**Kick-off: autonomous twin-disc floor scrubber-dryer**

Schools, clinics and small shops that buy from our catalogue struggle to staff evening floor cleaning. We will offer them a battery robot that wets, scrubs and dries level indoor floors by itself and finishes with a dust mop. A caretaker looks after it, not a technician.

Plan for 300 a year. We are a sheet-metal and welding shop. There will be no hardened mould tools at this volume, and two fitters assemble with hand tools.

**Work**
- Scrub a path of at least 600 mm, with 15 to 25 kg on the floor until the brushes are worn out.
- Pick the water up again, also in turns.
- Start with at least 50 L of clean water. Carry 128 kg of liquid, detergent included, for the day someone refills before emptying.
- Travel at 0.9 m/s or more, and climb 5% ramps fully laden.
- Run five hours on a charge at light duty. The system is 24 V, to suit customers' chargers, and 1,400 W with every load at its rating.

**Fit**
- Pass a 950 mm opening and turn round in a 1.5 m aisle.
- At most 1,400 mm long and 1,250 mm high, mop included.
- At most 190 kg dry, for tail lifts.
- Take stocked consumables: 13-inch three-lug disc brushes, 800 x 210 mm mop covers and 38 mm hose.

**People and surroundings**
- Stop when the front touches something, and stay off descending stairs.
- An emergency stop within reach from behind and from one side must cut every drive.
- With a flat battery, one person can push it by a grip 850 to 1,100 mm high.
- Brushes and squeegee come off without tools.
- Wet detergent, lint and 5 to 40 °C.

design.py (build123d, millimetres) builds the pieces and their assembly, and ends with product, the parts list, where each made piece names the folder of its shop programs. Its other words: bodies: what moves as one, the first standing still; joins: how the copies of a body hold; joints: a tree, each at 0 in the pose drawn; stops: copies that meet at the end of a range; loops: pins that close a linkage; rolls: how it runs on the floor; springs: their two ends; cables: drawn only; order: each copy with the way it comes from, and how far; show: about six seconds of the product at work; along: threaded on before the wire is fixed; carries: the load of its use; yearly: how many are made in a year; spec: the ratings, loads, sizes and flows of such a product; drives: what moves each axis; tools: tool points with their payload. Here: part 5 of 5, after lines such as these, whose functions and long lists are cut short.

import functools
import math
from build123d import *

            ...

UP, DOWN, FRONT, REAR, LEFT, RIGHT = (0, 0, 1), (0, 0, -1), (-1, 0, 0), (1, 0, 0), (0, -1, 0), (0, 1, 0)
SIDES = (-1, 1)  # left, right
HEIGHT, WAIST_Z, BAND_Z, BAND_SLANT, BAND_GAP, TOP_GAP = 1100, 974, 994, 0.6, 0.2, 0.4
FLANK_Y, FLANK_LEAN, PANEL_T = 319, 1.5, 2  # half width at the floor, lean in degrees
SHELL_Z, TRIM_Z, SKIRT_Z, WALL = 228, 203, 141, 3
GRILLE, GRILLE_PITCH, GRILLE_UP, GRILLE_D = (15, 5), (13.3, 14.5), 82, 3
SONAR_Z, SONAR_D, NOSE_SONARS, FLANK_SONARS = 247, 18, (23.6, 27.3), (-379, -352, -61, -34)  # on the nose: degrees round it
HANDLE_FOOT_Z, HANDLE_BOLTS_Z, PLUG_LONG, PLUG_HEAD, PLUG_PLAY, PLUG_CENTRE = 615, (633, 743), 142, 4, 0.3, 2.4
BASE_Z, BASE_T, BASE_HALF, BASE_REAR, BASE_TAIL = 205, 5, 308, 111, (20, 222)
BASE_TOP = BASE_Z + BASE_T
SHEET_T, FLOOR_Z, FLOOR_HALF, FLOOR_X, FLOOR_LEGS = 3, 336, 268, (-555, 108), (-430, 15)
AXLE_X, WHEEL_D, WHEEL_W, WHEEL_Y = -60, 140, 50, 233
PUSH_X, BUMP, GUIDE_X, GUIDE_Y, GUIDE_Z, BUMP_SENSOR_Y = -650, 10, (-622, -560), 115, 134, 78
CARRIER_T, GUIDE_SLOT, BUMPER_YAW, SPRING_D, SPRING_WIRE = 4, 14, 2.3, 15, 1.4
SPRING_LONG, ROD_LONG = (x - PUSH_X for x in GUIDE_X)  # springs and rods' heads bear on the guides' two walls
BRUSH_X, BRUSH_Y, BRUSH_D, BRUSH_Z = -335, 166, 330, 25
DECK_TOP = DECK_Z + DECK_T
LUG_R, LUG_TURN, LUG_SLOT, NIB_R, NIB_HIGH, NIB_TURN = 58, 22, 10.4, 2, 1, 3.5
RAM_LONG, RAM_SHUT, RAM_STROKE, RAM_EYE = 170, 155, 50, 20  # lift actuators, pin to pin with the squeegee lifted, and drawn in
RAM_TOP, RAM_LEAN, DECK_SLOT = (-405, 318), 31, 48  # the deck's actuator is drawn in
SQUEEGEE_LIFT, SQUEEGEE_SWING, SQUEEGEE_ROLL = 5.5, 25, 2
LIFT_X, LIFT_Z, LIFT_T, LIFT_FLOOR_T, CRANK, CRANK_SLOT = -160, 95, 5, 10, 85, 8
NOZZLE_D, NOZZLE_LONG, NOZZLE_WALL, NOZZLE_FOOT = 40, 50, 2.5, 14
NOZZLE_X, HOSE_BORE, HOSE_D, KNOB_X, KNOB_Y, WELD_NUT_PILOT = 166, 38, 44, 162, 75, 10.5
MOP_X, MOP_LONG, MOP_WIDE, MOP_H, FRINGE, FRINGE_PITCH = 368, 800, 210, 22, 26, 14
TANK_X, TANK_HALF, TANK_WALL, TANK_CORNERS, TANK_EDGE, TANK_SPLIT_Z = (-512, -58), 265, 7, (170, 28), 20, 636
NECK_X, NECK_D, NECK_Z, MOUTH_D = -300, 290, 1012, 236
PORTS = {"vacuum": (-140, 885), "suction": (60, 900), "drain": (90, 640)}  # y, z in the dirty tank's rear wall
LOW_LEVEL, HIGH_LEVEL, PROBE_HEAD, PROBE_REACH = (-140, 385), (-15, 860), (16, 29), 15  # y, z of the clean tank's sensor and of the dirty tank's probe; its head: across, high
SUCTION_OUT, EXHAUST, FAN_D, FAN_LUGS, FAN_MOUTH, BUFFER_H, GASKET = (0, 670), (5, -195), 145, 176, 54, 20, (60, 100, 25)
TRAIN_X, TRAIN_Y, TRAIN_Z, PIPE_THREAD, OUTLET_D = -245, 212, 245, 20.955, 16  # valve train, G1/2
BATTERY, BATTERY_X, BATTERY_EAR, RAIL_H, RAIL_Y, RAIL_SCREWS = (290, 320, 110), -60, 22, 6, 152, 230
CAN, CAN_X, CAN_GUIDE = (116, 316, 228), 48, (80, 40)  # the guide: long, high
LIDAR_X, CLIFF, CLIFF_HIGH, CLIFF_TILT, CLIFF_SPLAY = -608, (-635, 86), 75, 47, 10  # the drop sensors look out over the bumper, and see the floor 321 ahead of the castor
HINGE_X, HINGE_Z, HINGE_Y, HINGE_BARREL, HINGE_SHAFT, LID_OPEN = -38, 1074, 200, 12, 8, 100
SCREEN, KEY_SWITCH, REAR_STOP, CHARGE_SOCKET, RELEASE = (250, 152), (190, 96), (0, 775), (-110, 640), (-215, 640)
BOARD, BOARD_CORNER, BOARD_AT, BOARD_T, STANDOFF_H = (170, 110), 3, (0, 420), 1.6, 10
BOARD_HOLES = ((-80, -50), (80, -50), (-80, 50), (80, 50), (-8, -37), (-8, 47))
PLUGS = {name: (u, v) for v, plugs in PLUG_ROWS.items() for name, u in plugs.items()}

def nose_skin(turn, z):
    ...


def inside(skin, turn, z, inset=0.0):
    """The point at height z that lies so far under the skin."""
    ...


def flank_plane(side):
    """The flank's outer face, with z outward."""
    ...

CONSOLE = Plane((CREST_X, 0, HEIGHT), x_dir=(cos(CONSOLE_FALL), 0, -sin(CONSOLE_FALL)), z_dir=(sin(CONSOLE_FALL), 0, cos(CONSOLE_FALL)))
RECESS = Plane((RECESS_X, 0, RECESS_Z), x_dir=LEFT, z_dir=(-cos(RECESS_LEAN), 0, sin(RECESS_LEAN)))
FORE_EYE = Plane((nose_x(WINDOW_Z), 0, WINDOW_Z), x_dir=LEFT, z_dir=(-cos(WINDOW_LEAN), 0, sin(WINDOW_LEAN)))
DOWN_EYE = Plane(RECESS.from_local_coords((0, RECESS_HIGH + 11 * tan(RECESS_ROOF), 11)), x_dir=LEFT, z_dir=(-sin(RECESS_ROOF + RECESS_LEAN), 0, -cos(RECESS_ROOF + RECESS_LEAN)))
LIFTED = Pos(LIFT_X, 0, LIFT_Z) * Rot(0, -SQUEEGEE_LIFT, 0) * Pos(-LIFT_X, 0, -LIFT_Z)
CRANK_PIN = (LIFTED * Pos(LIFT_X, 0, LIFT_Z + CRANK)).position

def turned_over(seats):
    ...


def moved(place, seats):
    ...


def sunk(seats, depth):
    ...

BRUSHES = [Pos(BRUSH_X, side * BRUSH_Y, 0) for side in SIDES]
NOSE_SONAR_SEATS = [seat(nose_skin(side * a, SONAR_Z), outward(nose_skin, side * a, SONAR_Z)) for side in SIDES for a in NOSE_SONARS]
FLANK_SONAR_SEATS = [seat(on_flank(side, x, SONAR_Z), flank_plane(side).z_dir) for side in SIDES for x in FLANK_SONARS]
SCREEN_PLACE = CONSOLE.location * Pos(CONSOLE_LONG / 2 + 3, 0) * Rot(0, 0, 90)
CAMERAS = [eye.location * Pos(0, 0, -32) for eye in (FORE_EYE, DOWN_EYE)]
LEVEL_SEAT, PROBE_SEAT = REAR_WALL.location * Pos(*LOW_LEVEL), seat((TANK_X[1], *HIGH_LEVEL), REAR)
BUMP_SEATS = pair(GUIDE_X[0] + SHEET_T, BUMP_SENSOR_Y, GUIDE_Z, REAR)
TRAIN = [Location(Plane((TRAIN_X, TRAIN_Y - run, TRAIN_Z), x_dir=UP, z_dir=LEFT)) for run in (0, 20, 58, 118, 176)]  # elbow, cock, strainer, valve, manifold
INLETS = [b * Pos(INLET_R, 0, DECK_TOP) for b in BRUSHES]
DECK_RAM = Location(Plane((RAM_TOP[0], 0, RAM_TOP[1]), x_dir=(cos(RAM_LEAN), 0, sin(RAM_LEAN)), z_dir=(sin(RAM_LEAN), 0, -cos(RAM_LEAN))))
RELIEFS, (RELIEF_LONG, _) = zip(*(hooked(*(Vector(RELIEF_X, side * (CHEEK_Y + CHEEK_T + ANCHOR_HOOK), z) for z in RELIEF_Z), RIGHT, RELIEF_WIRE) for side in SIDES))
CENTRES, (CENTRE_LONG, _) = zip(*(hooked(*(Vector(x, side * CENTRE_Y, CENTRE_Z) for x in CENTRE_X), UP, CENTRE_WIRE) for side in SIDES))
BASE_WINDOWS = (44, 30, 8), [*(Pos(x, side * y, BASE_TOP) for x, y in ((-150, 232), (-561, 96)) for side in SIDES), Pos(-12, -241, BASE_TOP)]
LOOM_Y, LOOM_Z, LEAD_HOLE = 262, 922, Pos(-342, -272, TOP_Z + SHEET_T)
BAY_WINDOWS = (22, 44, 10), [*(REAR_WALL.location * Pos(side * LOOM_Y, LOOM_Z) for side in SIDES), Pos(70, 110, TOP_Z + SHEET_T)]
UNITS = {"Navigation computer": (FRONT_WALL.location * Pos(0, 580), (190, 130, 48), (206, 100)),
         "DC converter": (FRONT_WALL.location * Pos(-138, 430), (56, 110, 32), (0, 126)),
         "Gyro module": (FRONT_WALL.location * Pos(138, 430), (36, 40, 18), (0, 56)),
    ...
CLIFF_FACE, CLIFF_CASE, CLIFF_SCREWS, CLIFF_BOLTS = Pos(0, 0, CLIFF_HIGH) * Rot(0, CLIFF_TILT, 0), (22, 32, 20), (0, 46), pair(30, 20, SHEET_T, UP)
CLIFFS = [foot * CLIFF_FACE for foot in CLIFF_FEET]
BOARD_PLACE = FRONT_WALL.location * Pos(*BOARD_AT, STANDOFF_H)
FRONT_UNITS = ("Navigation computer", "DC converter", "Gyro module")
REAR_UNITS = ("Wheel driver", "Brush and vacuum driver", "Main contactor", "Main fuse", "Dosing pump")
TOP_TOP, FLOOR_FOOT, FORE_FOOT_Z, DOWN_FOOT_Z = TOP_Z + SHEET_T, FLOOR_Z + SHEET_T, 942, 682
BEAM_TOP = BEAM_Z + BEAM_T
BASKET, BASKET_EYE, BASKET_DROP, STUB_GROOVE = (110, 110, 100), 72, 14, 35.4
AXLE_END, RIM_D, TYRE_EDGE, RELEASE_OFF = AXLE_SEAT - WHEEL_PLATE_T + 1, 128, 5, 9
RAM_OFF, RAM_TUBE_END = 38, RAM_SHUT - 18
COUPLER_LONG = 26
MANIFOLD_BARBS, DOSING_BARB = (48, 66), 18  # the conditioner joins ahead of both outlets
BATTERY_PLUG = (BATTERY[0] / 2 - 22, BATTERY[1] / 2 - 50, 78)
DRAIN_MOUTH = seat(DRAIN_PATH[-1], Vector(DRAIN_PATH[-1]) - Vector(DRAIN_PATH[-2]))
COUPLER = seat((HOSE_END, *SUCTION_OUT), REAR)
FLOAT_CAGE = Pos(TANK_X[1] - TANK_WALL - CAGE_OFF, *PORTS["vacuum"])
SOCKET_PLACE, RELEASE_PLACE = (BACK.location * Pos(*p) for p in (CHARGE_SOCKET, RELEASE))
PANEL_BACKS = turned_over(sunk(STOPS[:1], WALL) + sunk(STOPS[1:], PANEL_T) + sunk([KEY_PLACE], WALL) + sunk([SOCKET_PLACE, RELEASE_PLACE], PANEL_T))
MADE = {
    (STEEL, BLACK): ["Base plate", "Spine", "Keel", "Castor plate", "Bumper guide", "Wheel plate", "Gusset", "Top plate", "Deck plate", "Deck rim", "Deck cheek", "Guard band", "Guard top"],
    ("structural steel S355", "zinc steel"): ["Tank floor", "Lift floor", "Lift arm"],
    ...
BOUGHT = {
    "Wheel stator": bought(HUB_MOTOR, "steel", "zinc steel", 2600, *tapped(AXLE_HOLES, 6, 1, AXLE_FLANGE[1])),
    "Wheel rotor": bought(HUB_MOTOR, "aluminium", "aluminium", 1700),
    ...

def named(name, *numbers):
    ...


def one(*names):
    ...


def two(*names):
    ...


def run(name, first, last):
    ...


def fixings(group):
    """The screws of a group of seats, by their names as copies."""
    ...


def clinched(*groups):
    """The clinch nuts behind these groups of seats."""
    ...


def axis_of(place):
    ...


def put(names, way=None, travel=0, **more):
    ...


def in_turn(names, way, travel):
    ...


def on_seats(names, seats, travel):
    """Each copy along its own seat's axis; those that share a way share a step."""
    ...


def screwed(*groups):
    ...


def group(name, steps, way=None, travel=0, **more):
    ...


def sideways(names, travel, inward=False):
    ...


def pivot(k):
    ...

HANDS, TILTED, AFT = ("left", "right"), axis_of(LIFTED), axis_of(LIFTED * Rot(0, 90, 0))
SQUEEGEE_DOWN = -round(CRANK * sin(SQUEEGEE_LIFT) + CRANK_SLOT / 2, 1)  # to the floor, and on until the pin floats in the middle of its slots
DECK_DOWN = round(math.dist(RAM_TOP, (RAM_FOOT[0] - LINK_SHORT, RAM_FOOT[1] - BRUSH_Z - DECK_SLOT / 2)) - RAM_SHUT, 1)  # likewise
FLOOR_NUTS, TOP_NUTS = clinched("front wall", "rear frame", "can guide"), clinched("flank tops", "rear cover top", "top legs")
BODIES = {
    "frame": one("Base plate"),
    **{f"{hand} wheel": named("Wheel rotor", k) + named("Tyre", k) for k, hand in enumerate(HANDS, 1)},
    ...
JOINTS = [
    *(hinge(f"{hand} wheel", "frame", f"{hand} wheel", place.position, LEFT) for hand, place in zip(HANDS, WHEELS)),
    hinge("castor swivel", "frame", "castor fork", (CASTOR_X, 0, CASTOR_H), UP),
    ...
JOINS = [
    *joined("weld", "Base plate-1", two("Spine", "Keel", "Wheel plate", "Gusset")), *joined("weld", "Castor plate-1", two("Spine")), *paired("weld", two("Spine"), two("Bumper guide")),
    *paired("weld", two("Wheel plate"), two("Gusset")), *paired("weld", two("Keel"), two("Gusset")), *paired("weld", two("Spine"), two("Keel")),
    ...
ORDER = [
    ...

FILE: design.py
    *group("dirty tank", [put(one("Dirty tank")), put(run("Tank spigot", 1, 3), REAR, 30), put(named("Gauge grommet", 3), REAR, 10), put(one("Level probe"), REAR, 30),
                          *group("float cage", [put(one("Float cage", "Float ball")), put(named("Wide hose clip", 5), REAR, 20)], path=[[-25, 0, 0], [NECK_X - FLOAT_CAGE.position.X, -PORTS["vacuum"][0], 0], [0, 0, 200]]),
                          put(one("Debris basket"), path=[[0, 0, BASKET_DROP], [-25, 0, 0], [-155, -PORTS["suction"][0], 0], [0, 0, 200]])], UP, 410),
    # Front wall and rear frame, each fitted out on the bench
    *group("front wall", [
        put(one("Front wall")), put(clinched("top plate")[:2], DOWN, 6), put(one(*FRONT_UNITS) + run("Standoff", 1, len(BOARD_HOLES)), FRONT, 40), put(one("Control board"), FRONT, 30), *screwed("front units", "board"),
        *(step for k, name in enumerate(("Front camera bracket", "Floor camera bracket")) for step in group(
            name.lower(), [put(one(name)), put(named("Depth camera", k + 1), axis_of(CAMERAS[k]), 10), put(fixings("cameras")[2 * k:2 * k + 2], -axis_of(CAMERAS[k]), 7)], FRONT, 30)),
        *screwed("camera brackets")], UP, 660), *screwed("front wall"),
    *group("rear frame", [put(one("Rear frame")), put(run("Clinch nut M6", 1, 4), FRONT, 6), put(clinched("top plate")[2:], DOWN, 6), put(one(*REAR_UNITS) + run("Rubber buffer", 1, 3), REAR, 15),
                          put(two("Bay edging"), in_place="threaded"), put(one("Level sensor"), REAR, 20), *screwed("rear units", "buffers")], REAR, 180),
    *screwed("rear frame"), put(two("Floor edging"), in_place="threaded"), put(one("Can guide"), REAR, 130), *screwed("can guide"),
    put(one("Silencer"), path=[[0, 0, 135], [160, 0, 0]]), put(named("Wide hose clip", 4), UP, 20),
    put(two("Wide hose clip"), REAR, 180), put(one("Riser hose"), REAR, 200),
    *group("top plate", [put(one("Top plate")), put(TOP_NUTS, DOWN, 6), put(named("Bay edging", 3) + one("Lead grommet"), in_place="threaded"), put(one("Light strip", "Dam"), UP, 10)], UP, 50), *screwed("top plate"),
    *group("blower", [put(one("Vacuum motor", "Vacuum rotor")), put(one("Inlet gasket"), FRONT, 10)], REAR, 180, aside={name: [0, 0, -20] for name in ("Silencer-1", "Wide hose clip-4")}), *screwed("vacuum"),
    # Rear cover and hoses; the drain hose's clip is tightened from the side, before the flanks go on
    *group("rear cover", [put(one("Rear panel")), put(clinched("door", "drain clips"), FRONT, 6), put(one("Left quarter"), LEFT, 40), put(one("Right quarter"), RIGHT, 40),
                          put(named("Stop collar", 2) + named("Stop button", 2), REAR, 55), put(one("Charge socket", "Socket cap", "Release knob"), REAR, 20),
                          *on_seats(named("Stop contacts", 2) + one("Socket nut", "Release drum"), PANEL_BACKS[1:2] + PANEL_BACKS[3:], 15)], REAR, 210),
    *screwed("rear cover top", "rear cover foot"), *group("handle", [put(one("Handle")), put(two("Handle plug"), DOWN, PLUG_LONG + 5)], REAR, 60), *screwed("handle"),
    put(named("Wide hose clip", 3) + two("Drain clip"), REAR, 20), *screwed("drain clips"), put(one("Hose coupler"), REAR, 30), put(one("Drain hose"), REAR, 220),
    put(one("Drain plug"), axis_of(DRAIN_MOUTH), 25),
    # Covers; a flank is hooked onto the heads under the base plate and tilted in
    *(step for hand, side, first in zip(("Left", "Right"), SIDES, (1, 5)) for step in group(f"{hand} flank", [put(one(f"{hand} flank")), put(run("Flank sonar", first, first + 3), -flank_plane(side).z_dir, 20)],
                                                                                        turn={"at": [0, side * 292, BASE_Z], "axis": [-side, 0, 0], "angle": 3}, path=[[0, 0, -6], [0, 60 * side, 0]])),
    *screwed("flank tops"),
    *group("front shell", [put(one("Front shell")), put(one("Lower trim", "Upper rib"), REAR, 300), put(one("Lower rib"), REAR, 250), put(one("Camera window"), -FORE_EYE.z_dir, 20), put(one("Roof window"), -DOWN_EYE.z_dir, 20),
                           *in_turn(one("Grille membrane", "Loudspeaker"), REAR, 50), *on_seats(run("Nose sonar", 1, 4), turned_over(NOSE_SONAR_SEATS), 20)], FRONT, 360),
    *screwed("shell top", "shell foot"),
    *group("top", [put(one("Top surround")), put(one("Light band"), FRONT, 280), *group("top frame", [put(one("Top frame")), put(run("Clinch nut M4", 1, 4), -CONSOLE.z_dir, 6)], DOWN, 130)], UP, 130), *screwed("top legs"),
    *group("tank cover", [put(one("Tank cover")), put(one("Cover seal"), DOWN, 20)], UP, 110), put(one("Filler cap"), UP, 110),
    *group("lid", [put(one("Lid")), put(two("Lid arm"), DOWN, 30)], turn={"at": [HINGE_X, 0, HINGE_Z], "axis": list(RIGHT), "angle": 60}, path=[[-90, 0, 0], [0, 0, 130]]),
    *(put([f"Hinge barrel-{k}", f"Hinge shaft-{k}"], path=[[0, 14 * side, 0], [75, 0, 0], [0, -80 * side, 0], [0, 0, 80]]) for k, side in enumerate(SIDES, 1)),
    *group("console", [put(one("Console")), put(one("Touch screen"), -CONSOLE.z_dir, 10), *screwed("screen"), put(one("Key switch", "Stop collar", "Stop button"), CONSOLE.z_dir, 20), put(one("Key contacts", "Stop contacts"), -CONSOLE.z_dir, 15)], CONSOLE.z_dir, 70), *screwed("console"),
    put(one("Battery"), REAR, 340), *screwed("battery"), put(one("Conditioner can"), REAR, 140), put(one("Battery door"), REAR, 120), put(run("Thumb screw", 1, 4), REAR, 10),
    # Bumper, brushes, squeegee and mop
    put(one("Bumper"), FRONT, 250), *screwed("bumper"),
    *(put(named("Brush", k), DOWN, 100, turn={"at": list(place.position), "axis": [0, 0, side], "angle": LUG_TURN}) for k, place, side in zip((1, 2), BRUSHES, SIDES)),
    *group("squeegee", [
        put(one("Beam top")), put(one("Beam front", "Beam rear") + two("Weld nut"), -TILTED, 20), put(one("Nozzle") + two("Roller post"), TILTED, 10), put(one("Front blade"), -AFT, 20),
        *group("front strap", [put(one("Front strap")), put(two("Strap bar"), -AFT, 10)], -AFT, 20), *in_turn(one("Rear blade", "Rear strap"), AFT, 20),
        *screwed("front strap", "rear strap"), *(put(two(name), TILTED, 65) for name in ("Guard roller", "Washer M8", "Lock nut M8"))], path=[[0, 0, -60], [200, 0, 0]]),
    put(two("Star knob"), TILTED, 20),
    put(one("Mop bail"), REAR, 100), *sideways(two("Mop lug"), 25), *screwed("mop lugs"),
    put(one("Mop plate"), DOWN, 20), put(two("Mop saddle"), UP, 25), *screwed("saddles"), put(one("Mop"), in_place="tied"),
]


def cable(d, *corners, finish="black rubber", end="frame"):
    """Straight runs through the corners, with bends of four diameters; its last run is fast to the body at its end."""
    p = [Vector(*c) for c in corners]
    ways = [(b - a).normalized() for a, b in zip(p, p[1:])]
    wanted = [0, *(4 * d * tan(a.get_angle(b) / 2) for a, b in zip(ways, ways[1:])), 0]
    room = [0.96 * (b - a).length / (m + n + 0.1) for a, b, m, n in zip(p, p[1:], wanted, wanted[1:])]
    back = [want * min(1, *room[max(k - 1, 0):k + 1]) for k, want in enumerate(wanted)]
    points = [(q, way) for k, way in enumerate(ways) for q in (p[k] + way * back[k], p[k + 1] - way * back[k + 1])]
    return {"d": d, "finish": finish, "through": [[end if k >= len(points) - 2 else "frame", [round(v, 1) for v in q], [round(v, 3) for v in way]] for k, (q, way) in enumerate(points)]}


def on_unit(name, u, v, out):
    """A point on a cased unit: across and up as shares of its half sizes, and so far out from its wall."""
    place, case, _ = UNITS[name]
    return (place * Pos(u * case[0] / 2, v * case[1] / 2, out)).position


def from_board(name, x):
    """From a socket of the control board, forward to x."""
    p = (BOARD_PLACE * Pos(*PLUGS[name], BOARD_T + 6)).position
    return [p, (x, p.Y, p.Z)]


def to_computer(k, drop=26):
    p = on_unit("Navigation computer", (k - 3) / 4, -1, 22)
    return [p - Vector(0, 0, drop), p + Vector(0, 0, 8)]


def under_floor(side, lane, x):
    """From the front bay aft, inside the tank floor's leg, as far as x."""
    z = FLOOR_Z - 12 - 8 * lane
    return [(LOOM_X - 4 * lane, side * 110, z), (-470, side * TRUNK_Y, z), (x, side * TRUNK_Y, z)]


def beside_tank(side, lane):
    """Up the front bay, aft between tank and flank, where it sags so that drips fall off, and into the rear bay."""
    y, z = TANK_HALF + 12, LOOM_Z + 9 * (lane - 1)
    return [(x, side * across, up) for x, across, up in ((LOOM_X + 6, 108 + 7 * lane, 520), (-552, 130 + 7 * lane, 740), (-515, 205, z), (-445, 258, z), (-345, y, z), (-220, y, z - 30), (-100, y, z), (-60, LOOM_Y, z), (-10, LOOM_Y, z))]


def to_console(lane):
    """From the right side of the rear bay up through the top plate."""
    x, y, z = BAY_WINDOWS[1][2].position
    return [(x, LOOM_Y - 20, LOOM_Z + 9 * (lane - 1)), (x, y - 10 + 14 * lane, LOOM_Z + 9 * (lane - 1)), (x, y - 10 + 14 * lane, z + 14)]


def to_brake(side):
    """A Bowden cable, from the release down through both floors and into the hub motor's pilot."""
    x, y, z = (RELEASE_PLACE * Pos(0, -10, -PANEL_T - 26)).position
    y, axle, hole = y + 5 * side, AXLE_X + RELEASE_OFF, BASE_WINDOWS[1][-1].position + Vector(8 * side, 0, 0)
    under = [(hole.X, hole.Y, 172), (8, -205, 165), (8, -120, 150)] if side < 0 else [(hole.X, hole.Y, 182), (34, -225, 182), (34, -120, 194), (36, 100, 194), (8, 120, 150)]
    return [(x, y, z), (x, y, 285), (45, hole.Y, 272), (hole.X, hole.Y, 262), *under, (axle + 14, side * 135, WHEEL_D / 2 + 10), (axle, side * 155, WHEEL_D / 2), (axle, side * (WHEEL_Y + AXLE_END), WHEEL_D / 2)]


def down_from_driver(name, u, lane, x):
    """From a driver's face down the rear bay, and forward under the tank floor as far as x."""
    p, down, z = on_unit(name, u, -0.6, 36), 30 + 11 * lane, FLOOR_Z - 44 - 10 * lane
    return [p, (down, p.Y, p.Z), (down, 238, p.Z - 50), (down, 238, z), (x, 232, z)]


def to_wheel(side):
    return [(-150, side * 232, 225), (-150, side * 232, 180), (-135, side * 165, 110), (AXLE_X - 15, side * 128, WHEEL_D / 2), (AXLE_X, side * 148, WHEEL_D / 2), (AXLE_X, side * (WHEEL_Y + AXLE_END), WHEEL_D / 2)]


def to_brush(side):
    """A bow, which gives as the deck sinks, and into the motor."""
    return [(-200, side * 242, 312), (-250, side * 242, 262), (BRUSH_X + 55, side * (BRUSH_Y + 47), 284), (BRUSH_X + 40, side * (BRUSH_Y + 34), 284)]


def sonar_bus(side, hand):
    first = side > 0
    seats = sunk(NOSE_SONAR_SEATS[2 * first:2 * first + 2], WALL + 15) + sunk(FLANK_SONAR_SEATS[4 * first:4 * first + 4], PANEL_T + 15)
    ends = [(s.position, (s * Pos(0, 0, -14)).position) for s in seats]
    links = [cable(3, *a, *[(-460, side * 281, SONAR_Z)] * (k == 1), *b[::-1]) for k, (a, b) in enumerate(zip(ends, ends[1:]))]
    return [cable(3, *from_board(f"{hand} sonars", -606), (-606, side * 118, 290), *ends[0][::-1]), *links]


def behind_panel(k, deep):
    return [(PANEL_BACKS[k] * Pos(0, 0, deep + run)).position for run in (20, 0)]


def from_battery(x, y, u):
    """One core, from the plug up through the tank floor to the fuse block."""
    plug, end = Vector(BATTERY_X + BATTERY_PLUG[0] + x, BATTERY_PLUG[1] - 12, BASE_TOP + RAIL_H + BATTERY_PLUG[2]), on_unit("Main fuse", u, 0, 28)
    return [plug, (plug.X, y, plug.Z), (plug.X, y, 365), end + Vector(45, 0, 0), end]


LOOM_X, TRUNK_Y, CROSS_X, POWER = -580, 252, BATTERY_X - BATTERY[0] / 2 - 10, "orange rubber"
MANIFOLD = [(TRAIN[4] * Pos(-34, 0, z)).position for z in MANIFOLD_BARBS]
SUCTION_END, NOZZLE_TOP = (COUPLER * Pos(0, 0, COUPLER_LONG)).position, (LIFTED * Pos(NOZZLE_X, 0, BEAM_TOP + NOZZLE_LONG)).position

# Supply rails
#   24 V power: battery, 100 A, through the 80 A fuse and the contactor to both drivers, and back over the return bar, 16 mm2.
#   24 V control: 15 A branch fuse to the DC converter, 2.5 mm2 twin, and on to the control board (5 A fuse on the board), 1.5 mm2 twin. The charge socket joins through the 25 A fuse, 4 mm2 twin.
#   24 V keyed: the key feeds the board's logic, the sensors, the stop loop and the DC converter's on-off input, so nothing draws with the key out.
#   24 V run: a relay on the board feeds both actuators' bridges, the water valve and the dosing pump.
#   Stop loop: rear stop, charge socket, brake release and side stop in series feed the coils of contactor and relay. Any of them cuts every drive.
#   12 V, 10 A: DC converter to the computer, which feeds lidar (Ethernet), cameras, gyro and screen (USB), and the loudspeaker.
#   5 V, 1 A and 3.3 V: on the control board, for sonars, drop sensors, potentiometers and logic.
# Loads
#   Wheel driver: both hub motors, 30 A peak each, with their Hall sensors, encoders and brakes in the same lead.
#   Brush and vacuum driver: both brush motors, 15 A peak each, and the vacuum motor, 20 A. Both drivers hang on the board's CAN bus.
#   Control board: two H-bridges, 3.6 A, for the actuators; low-side outputs for contactor, water valve, dosing pump and light strip;
#   inputs for key, stop loop, two bumper, two drop and two level sensors, and the sonar bus of each side. Each kind of lead has a plug of its own.
#   Lidar, sonars and cameras slow the robot to 0.2 m/s near an obstacle; the bumper trips the brakes, and its stops take what speed is left.
#   The floor camera sees a drop far ahead; the drop sensors back it up.
CABLES = [
    cable(9, *from_battery(8, 212, 0.5), finish=POWER), cable(9, *from_battery(-8, 200, -0.1)),
    cable(9, on_unit("Main fuse", 0, 1, 16), on_unit("Main contactor", -0.16, -1, 16), finish=POWER),
    cable(9, on_unit("Main contactor", -0.6, 1, 18), (-25, 185, 540), (-25, 158, 580), (-25, 158, 700), on_unit("Wheel driver", -0.13, -1, 18), finish=POWER),
    cable(9, on_unit("Main fuse", -0.67, 1, 18), (-25, 176, 446), (-25, 140, 475), on_unit("Wheel driver", -0.43, -1, 18)),
    *(cable(9, on_unit("Wheel driver", u, 1, 18), on_unit("Brush and vacuum driver", u, -1, 18), finish=finish) for u, finish in ((0, POWER), (-0.33, "black rubber"))),
    cable(5, on_unit("Wheel driver", -0.67, 1, 18), on_unit("Brush and vacuum driver", -0.67, -1, 18)),
    cable(7, *behind_panel(3, 26)[::-1], (55, -60, 600), (60, 170, 598), (60, 172, 550), (45, 176, 410), on_unit("Main fuse", -0.67, -0.3, 28), finish=POWER),
    cable(7, on_unit("Main fuse", 0.33, -1, 12), (-31, 206, 372), (34, 218, 366), (34, 222, 324), *under_floor(1, 0, -20)[:0:-1], (LOOM_X + 8, 147, 324), (LOOM_X + 8, 147, 352), on_unit("DC converter", -0.33, -1, 14), finish=POWER),
    cable(5, *from_board("supply", LOOM_X + 8), (LOOM_X + 8, 128, 380), on_unit("DC converter", 0.36, -0.8, 30), finish=POWER),
    cable(3, *from_board("converter", LOOM_X + 8), (LOOM_X + 8, 128, 456), on_unit("DC converter", 0.36, 0.47, 30)),
    cable(5, on_unit("DC converter", 1, 0.85, 22), *to_computer(0, 38), finish=POWER),
    cable(8, *down_from_driver("Wheel driver", 0.3, 0, -150), *to_wheel(1)),
    cable(8, *down_from_driver("Wheel driver", -0.1, 1, CROSS_X + 40), (CROSS_X, 180, 310), (CROSS_X, -232, 310), (-150, -232, 290), *to_wheel(-1)),
    cable(7, *down_from_driver("Brush and vacuum driver", 0.3, 2, -120), *to_brush(1), end="deck"),
    cable(7, *down_from_driver("Brush and vacuum driver", -0.1, 3, CROSS_X + 50), (CROSS_X, 180, 320), (CROSS_X, -170, 320), (-170, -215, 280), *to_brush(-1), end="deck"),
    cable(7, on_unit("Brush and vacuum driver", -0.6, 0.7, 36), (75, 130, 940), (75, -40, 930), (50, -70, 885), (50, -94, 885)),
    cable(5, *from_board("deck actuator", LOOM_X), (LOOM_X, 0, 290), (-520, 0, 236), *((DECK_RAM * Pos(-RAM_OFF - run, 0, 29)).position for run in (45, 22)), end="deck actuator"),
    cable(5, *from_board("squeegee actuator", LOOM_X), (LOOM_X, -33, 296), (-282, -33, 296), (-282, -33, 197), (-135, -30, 197), (-125, -22, 142), (CRANK_PIN.X + RAM_LONG - 102, -8, 142), end="squeegee actuator"),
    cable(4, *from_board("water valve", LOOM_X), (LOOM_X, 80, 316), (TRAIN_X - 50, 80, 316), (TRAIN_X - 40, 70, 285), (TRAIN_X - 15, 65, 285)),
    cable(4, *from_board("contactor", LOOM_X - 4), *under_floor(1, 1, -10), (40, 226, 316), (44, 226, 380), (50, 215, 490), on_unit("Main contactor", 0.6, 0, 62)),
    cable(4, *from_board("low level", LOOM_X), *under_floor(-1, 0, 20), (48, -224, 324), (44, -226, 385), (-26, -232, 385), (-26, -170, 385), (-16, -150, 385), (LEVEL_SEAT * Pos(0, 0, 14)).position),
    cable(4, *from_board("side stop", LOOM_X - 6), *beside_tank(1, 3), (64, 242, 931), (64, 107, 931), (64, 107, 986), *behind_panel(0, 45)),
    *(cable(4, *from_board(f"{hand} bumper", LOOM_X - 10), (LOOM_X - 10, side * 92, 300), (-552, side * 92, 250), (-552, side * 92, 190), (-546, side * 88, 100), (-582, side * BUMP_SENSOR_Y, 100),
            *((place * Pos(0, 0, run)).position for run in (37, 14))) for hand, side, place in zip(HANDS, SIDES, BUMP_SEATS)),
    *(cable(4, *from_board(f"{hand} cliff", LOOM_X - 16), *((place * Pos(0, 0, CLIFF_CASE[2] + run)).position for run in (26, 0)))
      for hand, place in zip(HANDS, CLIFFS)),
    *(link for hand, side in zip(HANDS, SIDES) for link in sonar_bus(side, hand)),
    cable(5, on_unit("Lidar", 0, 0, 46), (LIDAR_X, 0, 320), (-604, 0, 440), *to_computer(3, 24)),
    cable(4, *from_board("computer", LOOM_X + 14), *to_computer(2, 22)),
    cable(4, on_unit("Gyro module", 0, 0.5, 18), (-566, -138, 440), (-566, -80, 484), *to_computer(6, 24)),
    cable(3, RECESS.from_local_coords((0, GRILLE_UP - 23, -WALL - 26)), (-592, -10, 474), *to_computer(4, 22)),
    *(cable(4, (place * Pos(45 * way, 0, 12)).position, (place * Pos(70 * way, 0, 12)).position, (-566, side * 104, 690), (-566, side * 104, 492), *to_computer(k, 23))
      for place, way, side, k in ((CAMERAS[0], -1, 1, 1), (CAMERAS[1], 1, -1, 5))),
    cable(6, on_unit("Navigation computer", -0.7, 1, 22), (-547, 66, 690), *beside_tank(1, 0)[1:], *to_console(0), *((SCREEN_PLACE * Pos(60, 20, -WALL - run)).position for run in (46, 26))),
    cable(4, *from_board("key", LOOM_X + 6), *beside_tank(1, 1), *to_console(1), *behind_panel(2, 42)),
    cable(5, *from_board("drivers", LOOM_X), *beside_tank(1, 2), (30, 240, 935), (30, 150, 935), on_unit("Brush and vacuum driver", -0.27, 0.6, 36)),
    cable(3, *from_board("light strip", LOOM_X + 6), *beside_tank(-1, 3)[:4], *((LEAD_HOLE * Pos(0, 0, z)).position for z in (-26, 18)), inside(nose_skin, -77, TOP_TOP, 16) + Vector(0, 0, 20), inside(nose_skin, -77, TOP_TOP, 16) + Vector(0, 0, 10)),
    cable(4, *from_board("dosing pump", LOOM_X), *beside_tank(-1, 0), (52, -250, 900), (52, -245, 700), (52, -56, 690), on_unit("Dosing pump", 0.6, 0.4, 70)),
    cable(5, *from_board("rear stop", LOOM_X - 5), *beside_tank(-1, 1), (84, -250, 910), (84, -225, 790), (84, -60, REAR_STOP[1]), (84, -19, REAR_STOP[1])),
    cable(4, (80, 0, REAR_STOP[1] - 10), (80, 0, 730), (94, CHARGE_SOCKET[0], 690), (94, CHARGE_SOCKET[0], CHARGE_SOCKET[1] + 10)),
    cable(4, (94, CHARGE_SOCKET[0] - 10, CHARGE_SOCKET[1]), (94, RELEASE[0] + 19, RELEASE[1])),
    *(cable(5, *to_brake(side), finish="dark grey rubber") for side in SIDES),
    cable(4, *from_board("high level", LOOM_X - 10), *beside_tank(-1, 2), (62, -250, 920), (62, -235, 795), (62, -100, 795), (-5, -30, 820), *((PROBE_SEAT * Pos(0, 0, PROBE_HEAD[1] + run)).position for run in (24, 0))),
    # Hoses: suction, with a bow for the squeegee's drop and swing; solution to each brush, with a loop for the deck's; and conditioner through the pump
    cable(HOSE_D, SUCTION_END, (320, 40, SUCTION_END.Z), (320, 80, 400), NOZZLE_TOP + TILTED * 110, NOZZLE_TOP, end="squeegee"),
    *(cable(12, start, (start.X, start.Y, DECK_TOP + 36), (-215, side * 75, DECK_TOP + 30), (-160, side * 100, DECK_TOP + 24), *((inlet * Pos(run, 0, 14)).position for run in (85, 30)), finish="light grey rubber", end="deck")
      for start, inlet, side in zip(MANIFOLD[::-1], INLETS, SIDES)),
    cable(6, (CAN_X - 20, -70, FLOOR_Z + CAN[2] + 14), (CAN_X - 20, -70, 605), (-10, -62, 630), on_unit("Dosing pump", 0.33, -1, 33), finish="light grey rubber"),
    cable(6, on_unit("Dosing pump", -0.33, -1, 33), (-10, -82, 620), (62, -140, 600), (58, -205, 580), (58, -212, 300), (10, -240, 290), (CROSS_X + 20, -240, 300), (CROSS_X - 14, -180, 318), (TRAIN_X, -40, 318), *((TRAIN[4] * Pos(run, 0, DOSING_BARB)).position for run in (60, 24)), finish="light grey rubber"),
]

product = {
    "name": "Autonomous twin-disc floor scrubber-dryer",
    "yearly": 300,
    "pieces": {**{name: {"folder": name.lower().replace(" ", "_"), "material": material, "finish": finish} for (material, finish), names in MADE.items() for name in names}, **BOUGHT},
    "bodies": BODIES, "joins": JOINS, "joints": JOINTS, "order": ORDER,
    "loops": [{"between": ["upper link", "deck"], "at": pivot(3), "axis": RIGHT}, {"between": ["deck rod", "deck pin"], "at": pivot(7), "axis": RIGHT}, {"between": ["squeegee rod", "crank pin"], "at": list(CRANK_PIN), "axis": RIGHT}],
    "stops": [{"joint": "bumper.slide", "at": 0, "between": one("Bumper rod", "Bumper guide")}, {"joint": "bumper.slide", "at": BUMP, "between": one("Bumper carrier", "Spine")},
              *({"joint": "bumper.turn", "at": side * BUMPER_YAW, "between": [f"Bumper rod-{k}", f"Bumper guide-{k}"]} for k, side in enumerate(SIDES, 1)),
              *({"joint": "deck float.slide", "at": end, "between": ["Pivot pin-8", "Deck cheek-1"]} for end in (0, DECK_SLOT)),
              *({"joint": "squeegee roll", "at": side * SQUEEGEE_ROLL, "between": one("Rocker") + fixings("roll stop")} for side in SIDES),
              *({"joint": "squeegee swing", "at": side * SQUEEGEE_SWING, "between": ["Swing arm-1", f"Lift arm-{k}"]} for k, side in enumerate(SIDES[::-1], 1)),
              *({"joint": "squeegee float.slide", "at": end, "between": ["Crank pin-1", "Lift arm-1"]} for end in (0, CRANK_SLOT)),
              {"joint": "lid", "at": 0, "between": ["Lid-1", "Top frame-1"]}, {"joint": "lid", "at": LID_OPEN, "between": ["Lid arm-1", "Top frame-1"]}],
    "cables": CABLES,
    "springs": [*({"copy": f"Bumper spring-{k}", "from": ["frame", [PUSH_X + SPRING_LONG, side * GUIDE_Y, GUIDE_Z]], "to": ["bumper", [PUSH_X, side * GUIDE_Y, GUIDE_Z]]} for k, side in enumerate(SIDES, 1)),
                *({"copy": f"Relief spring-{k}", "from": ["frame", list(s.position)], "to": ["deck", list((s * Pos(0, 0, RELIEF_LONG)).position)]} for k, s in enumerate(RELIEFS, 1)),
                *({"copy": f"Centring spring-{k}", "from": ["lift arm", list(s.position)], "to": ["swing arm", list((s * Pos(0, 0, CENTRE_LONG)).position)]} for k, s in enumerate(moved(LIFTED, CENTRES), 1))],
    "drives": [*({"joint": f"{hand} wheel", "by": [f"Wheel stator-{k}", f"Wheel rotor-{k}"], "rated": 20, "peak": 40, "speed": 820, "brake": True} for k, hand in enumerate(HANDS, 1)),
               *({"joint": f"{hand} brush", "by": [f"Brush motor-{k}", f"Brush shaft-{k}"], "rated": 5.3, "peak": 12, "speed": 1620} for k, hand in enumerate(HANDS, 1)),
               *({"joint": joint, "by": [f"Actuator case-{k}", f"Actuator rod-{k}"], "rated": 750, "peak": 1000, "speed": 12, "brake": True} for k, joint in enumerate(("deck lift", "squeegee lift"), 1)),
               {"joint": "impeller", "by": one("Vacuum motor", "Vacuum rotor"), "rated": 0.15, "peak": 0.4, "speed": 108000}],
    "tools": [{"on": "Dirty tank-1", "at": [sum(TANK_X) / 2, 0, TANK_SPLIT_Z], "payload_kg": 128}],
    "rolls": {"along": FRONT, "wheels": [["left wheel", "Tyre-1"], ["right wheel", "Tyre-2"], ["castor wheel", "Castor tread-1"]]},
    "carries": [{"on": ["Tank floor-1"], "newtons": 1260}],
    "show": [{"move": {"deck lift": DECK_DOWN, "deck float.slide": DECK_SLOT / 2, "squeegee lift": SQUEEGEE_DOWN, "squeegee float.slide": CRANK_SLOT / 2}, "seconds": 1.2},
             {"move": {"roll": 450, "left brush": 1440, "right brush": 1440, "impeller": 3600, "squeegee swing": 14}, "seconds": 1.8, "steady": True},
             {"move": {"roll": 900, "left brush": 2880, "right brush": 2880, "impeller": 7200, "squeegee swing": -14}, "seconds": 1.8, "steady": True},
             {"move": {"deck lift": 0, "deck float.slide": 0, "squeegee lift": 0, "squeegee float.slide": 0, "squeegee swing": 0, "lid": 80}, "seconds": 1.2}],
    "spec": {"size": [None, MOP_LONG + 2 * FRINGE, HEIGHT],  # 800 wide, and the mop's fringe
             "grams": 165000,
             "volts": 24, "watts": 1400,  # all loads at their ratings
             "run_hours": 5,
             "flows": [{"of": "water", "bar": 0.05, "in": [TRAIN_X, TRAIN_Y, FLOOR_Z], "out": list(MANIFOLD[0] + Vector(0, 0, 3)), "bore": 5},
                       {"of": "air", "bar": -0.13, "in": list(SUCTION_END - Vector(8, 0, 0)), "out": [*EXHAUST, BASE_TOP + 5], "bore": 20}]},
}
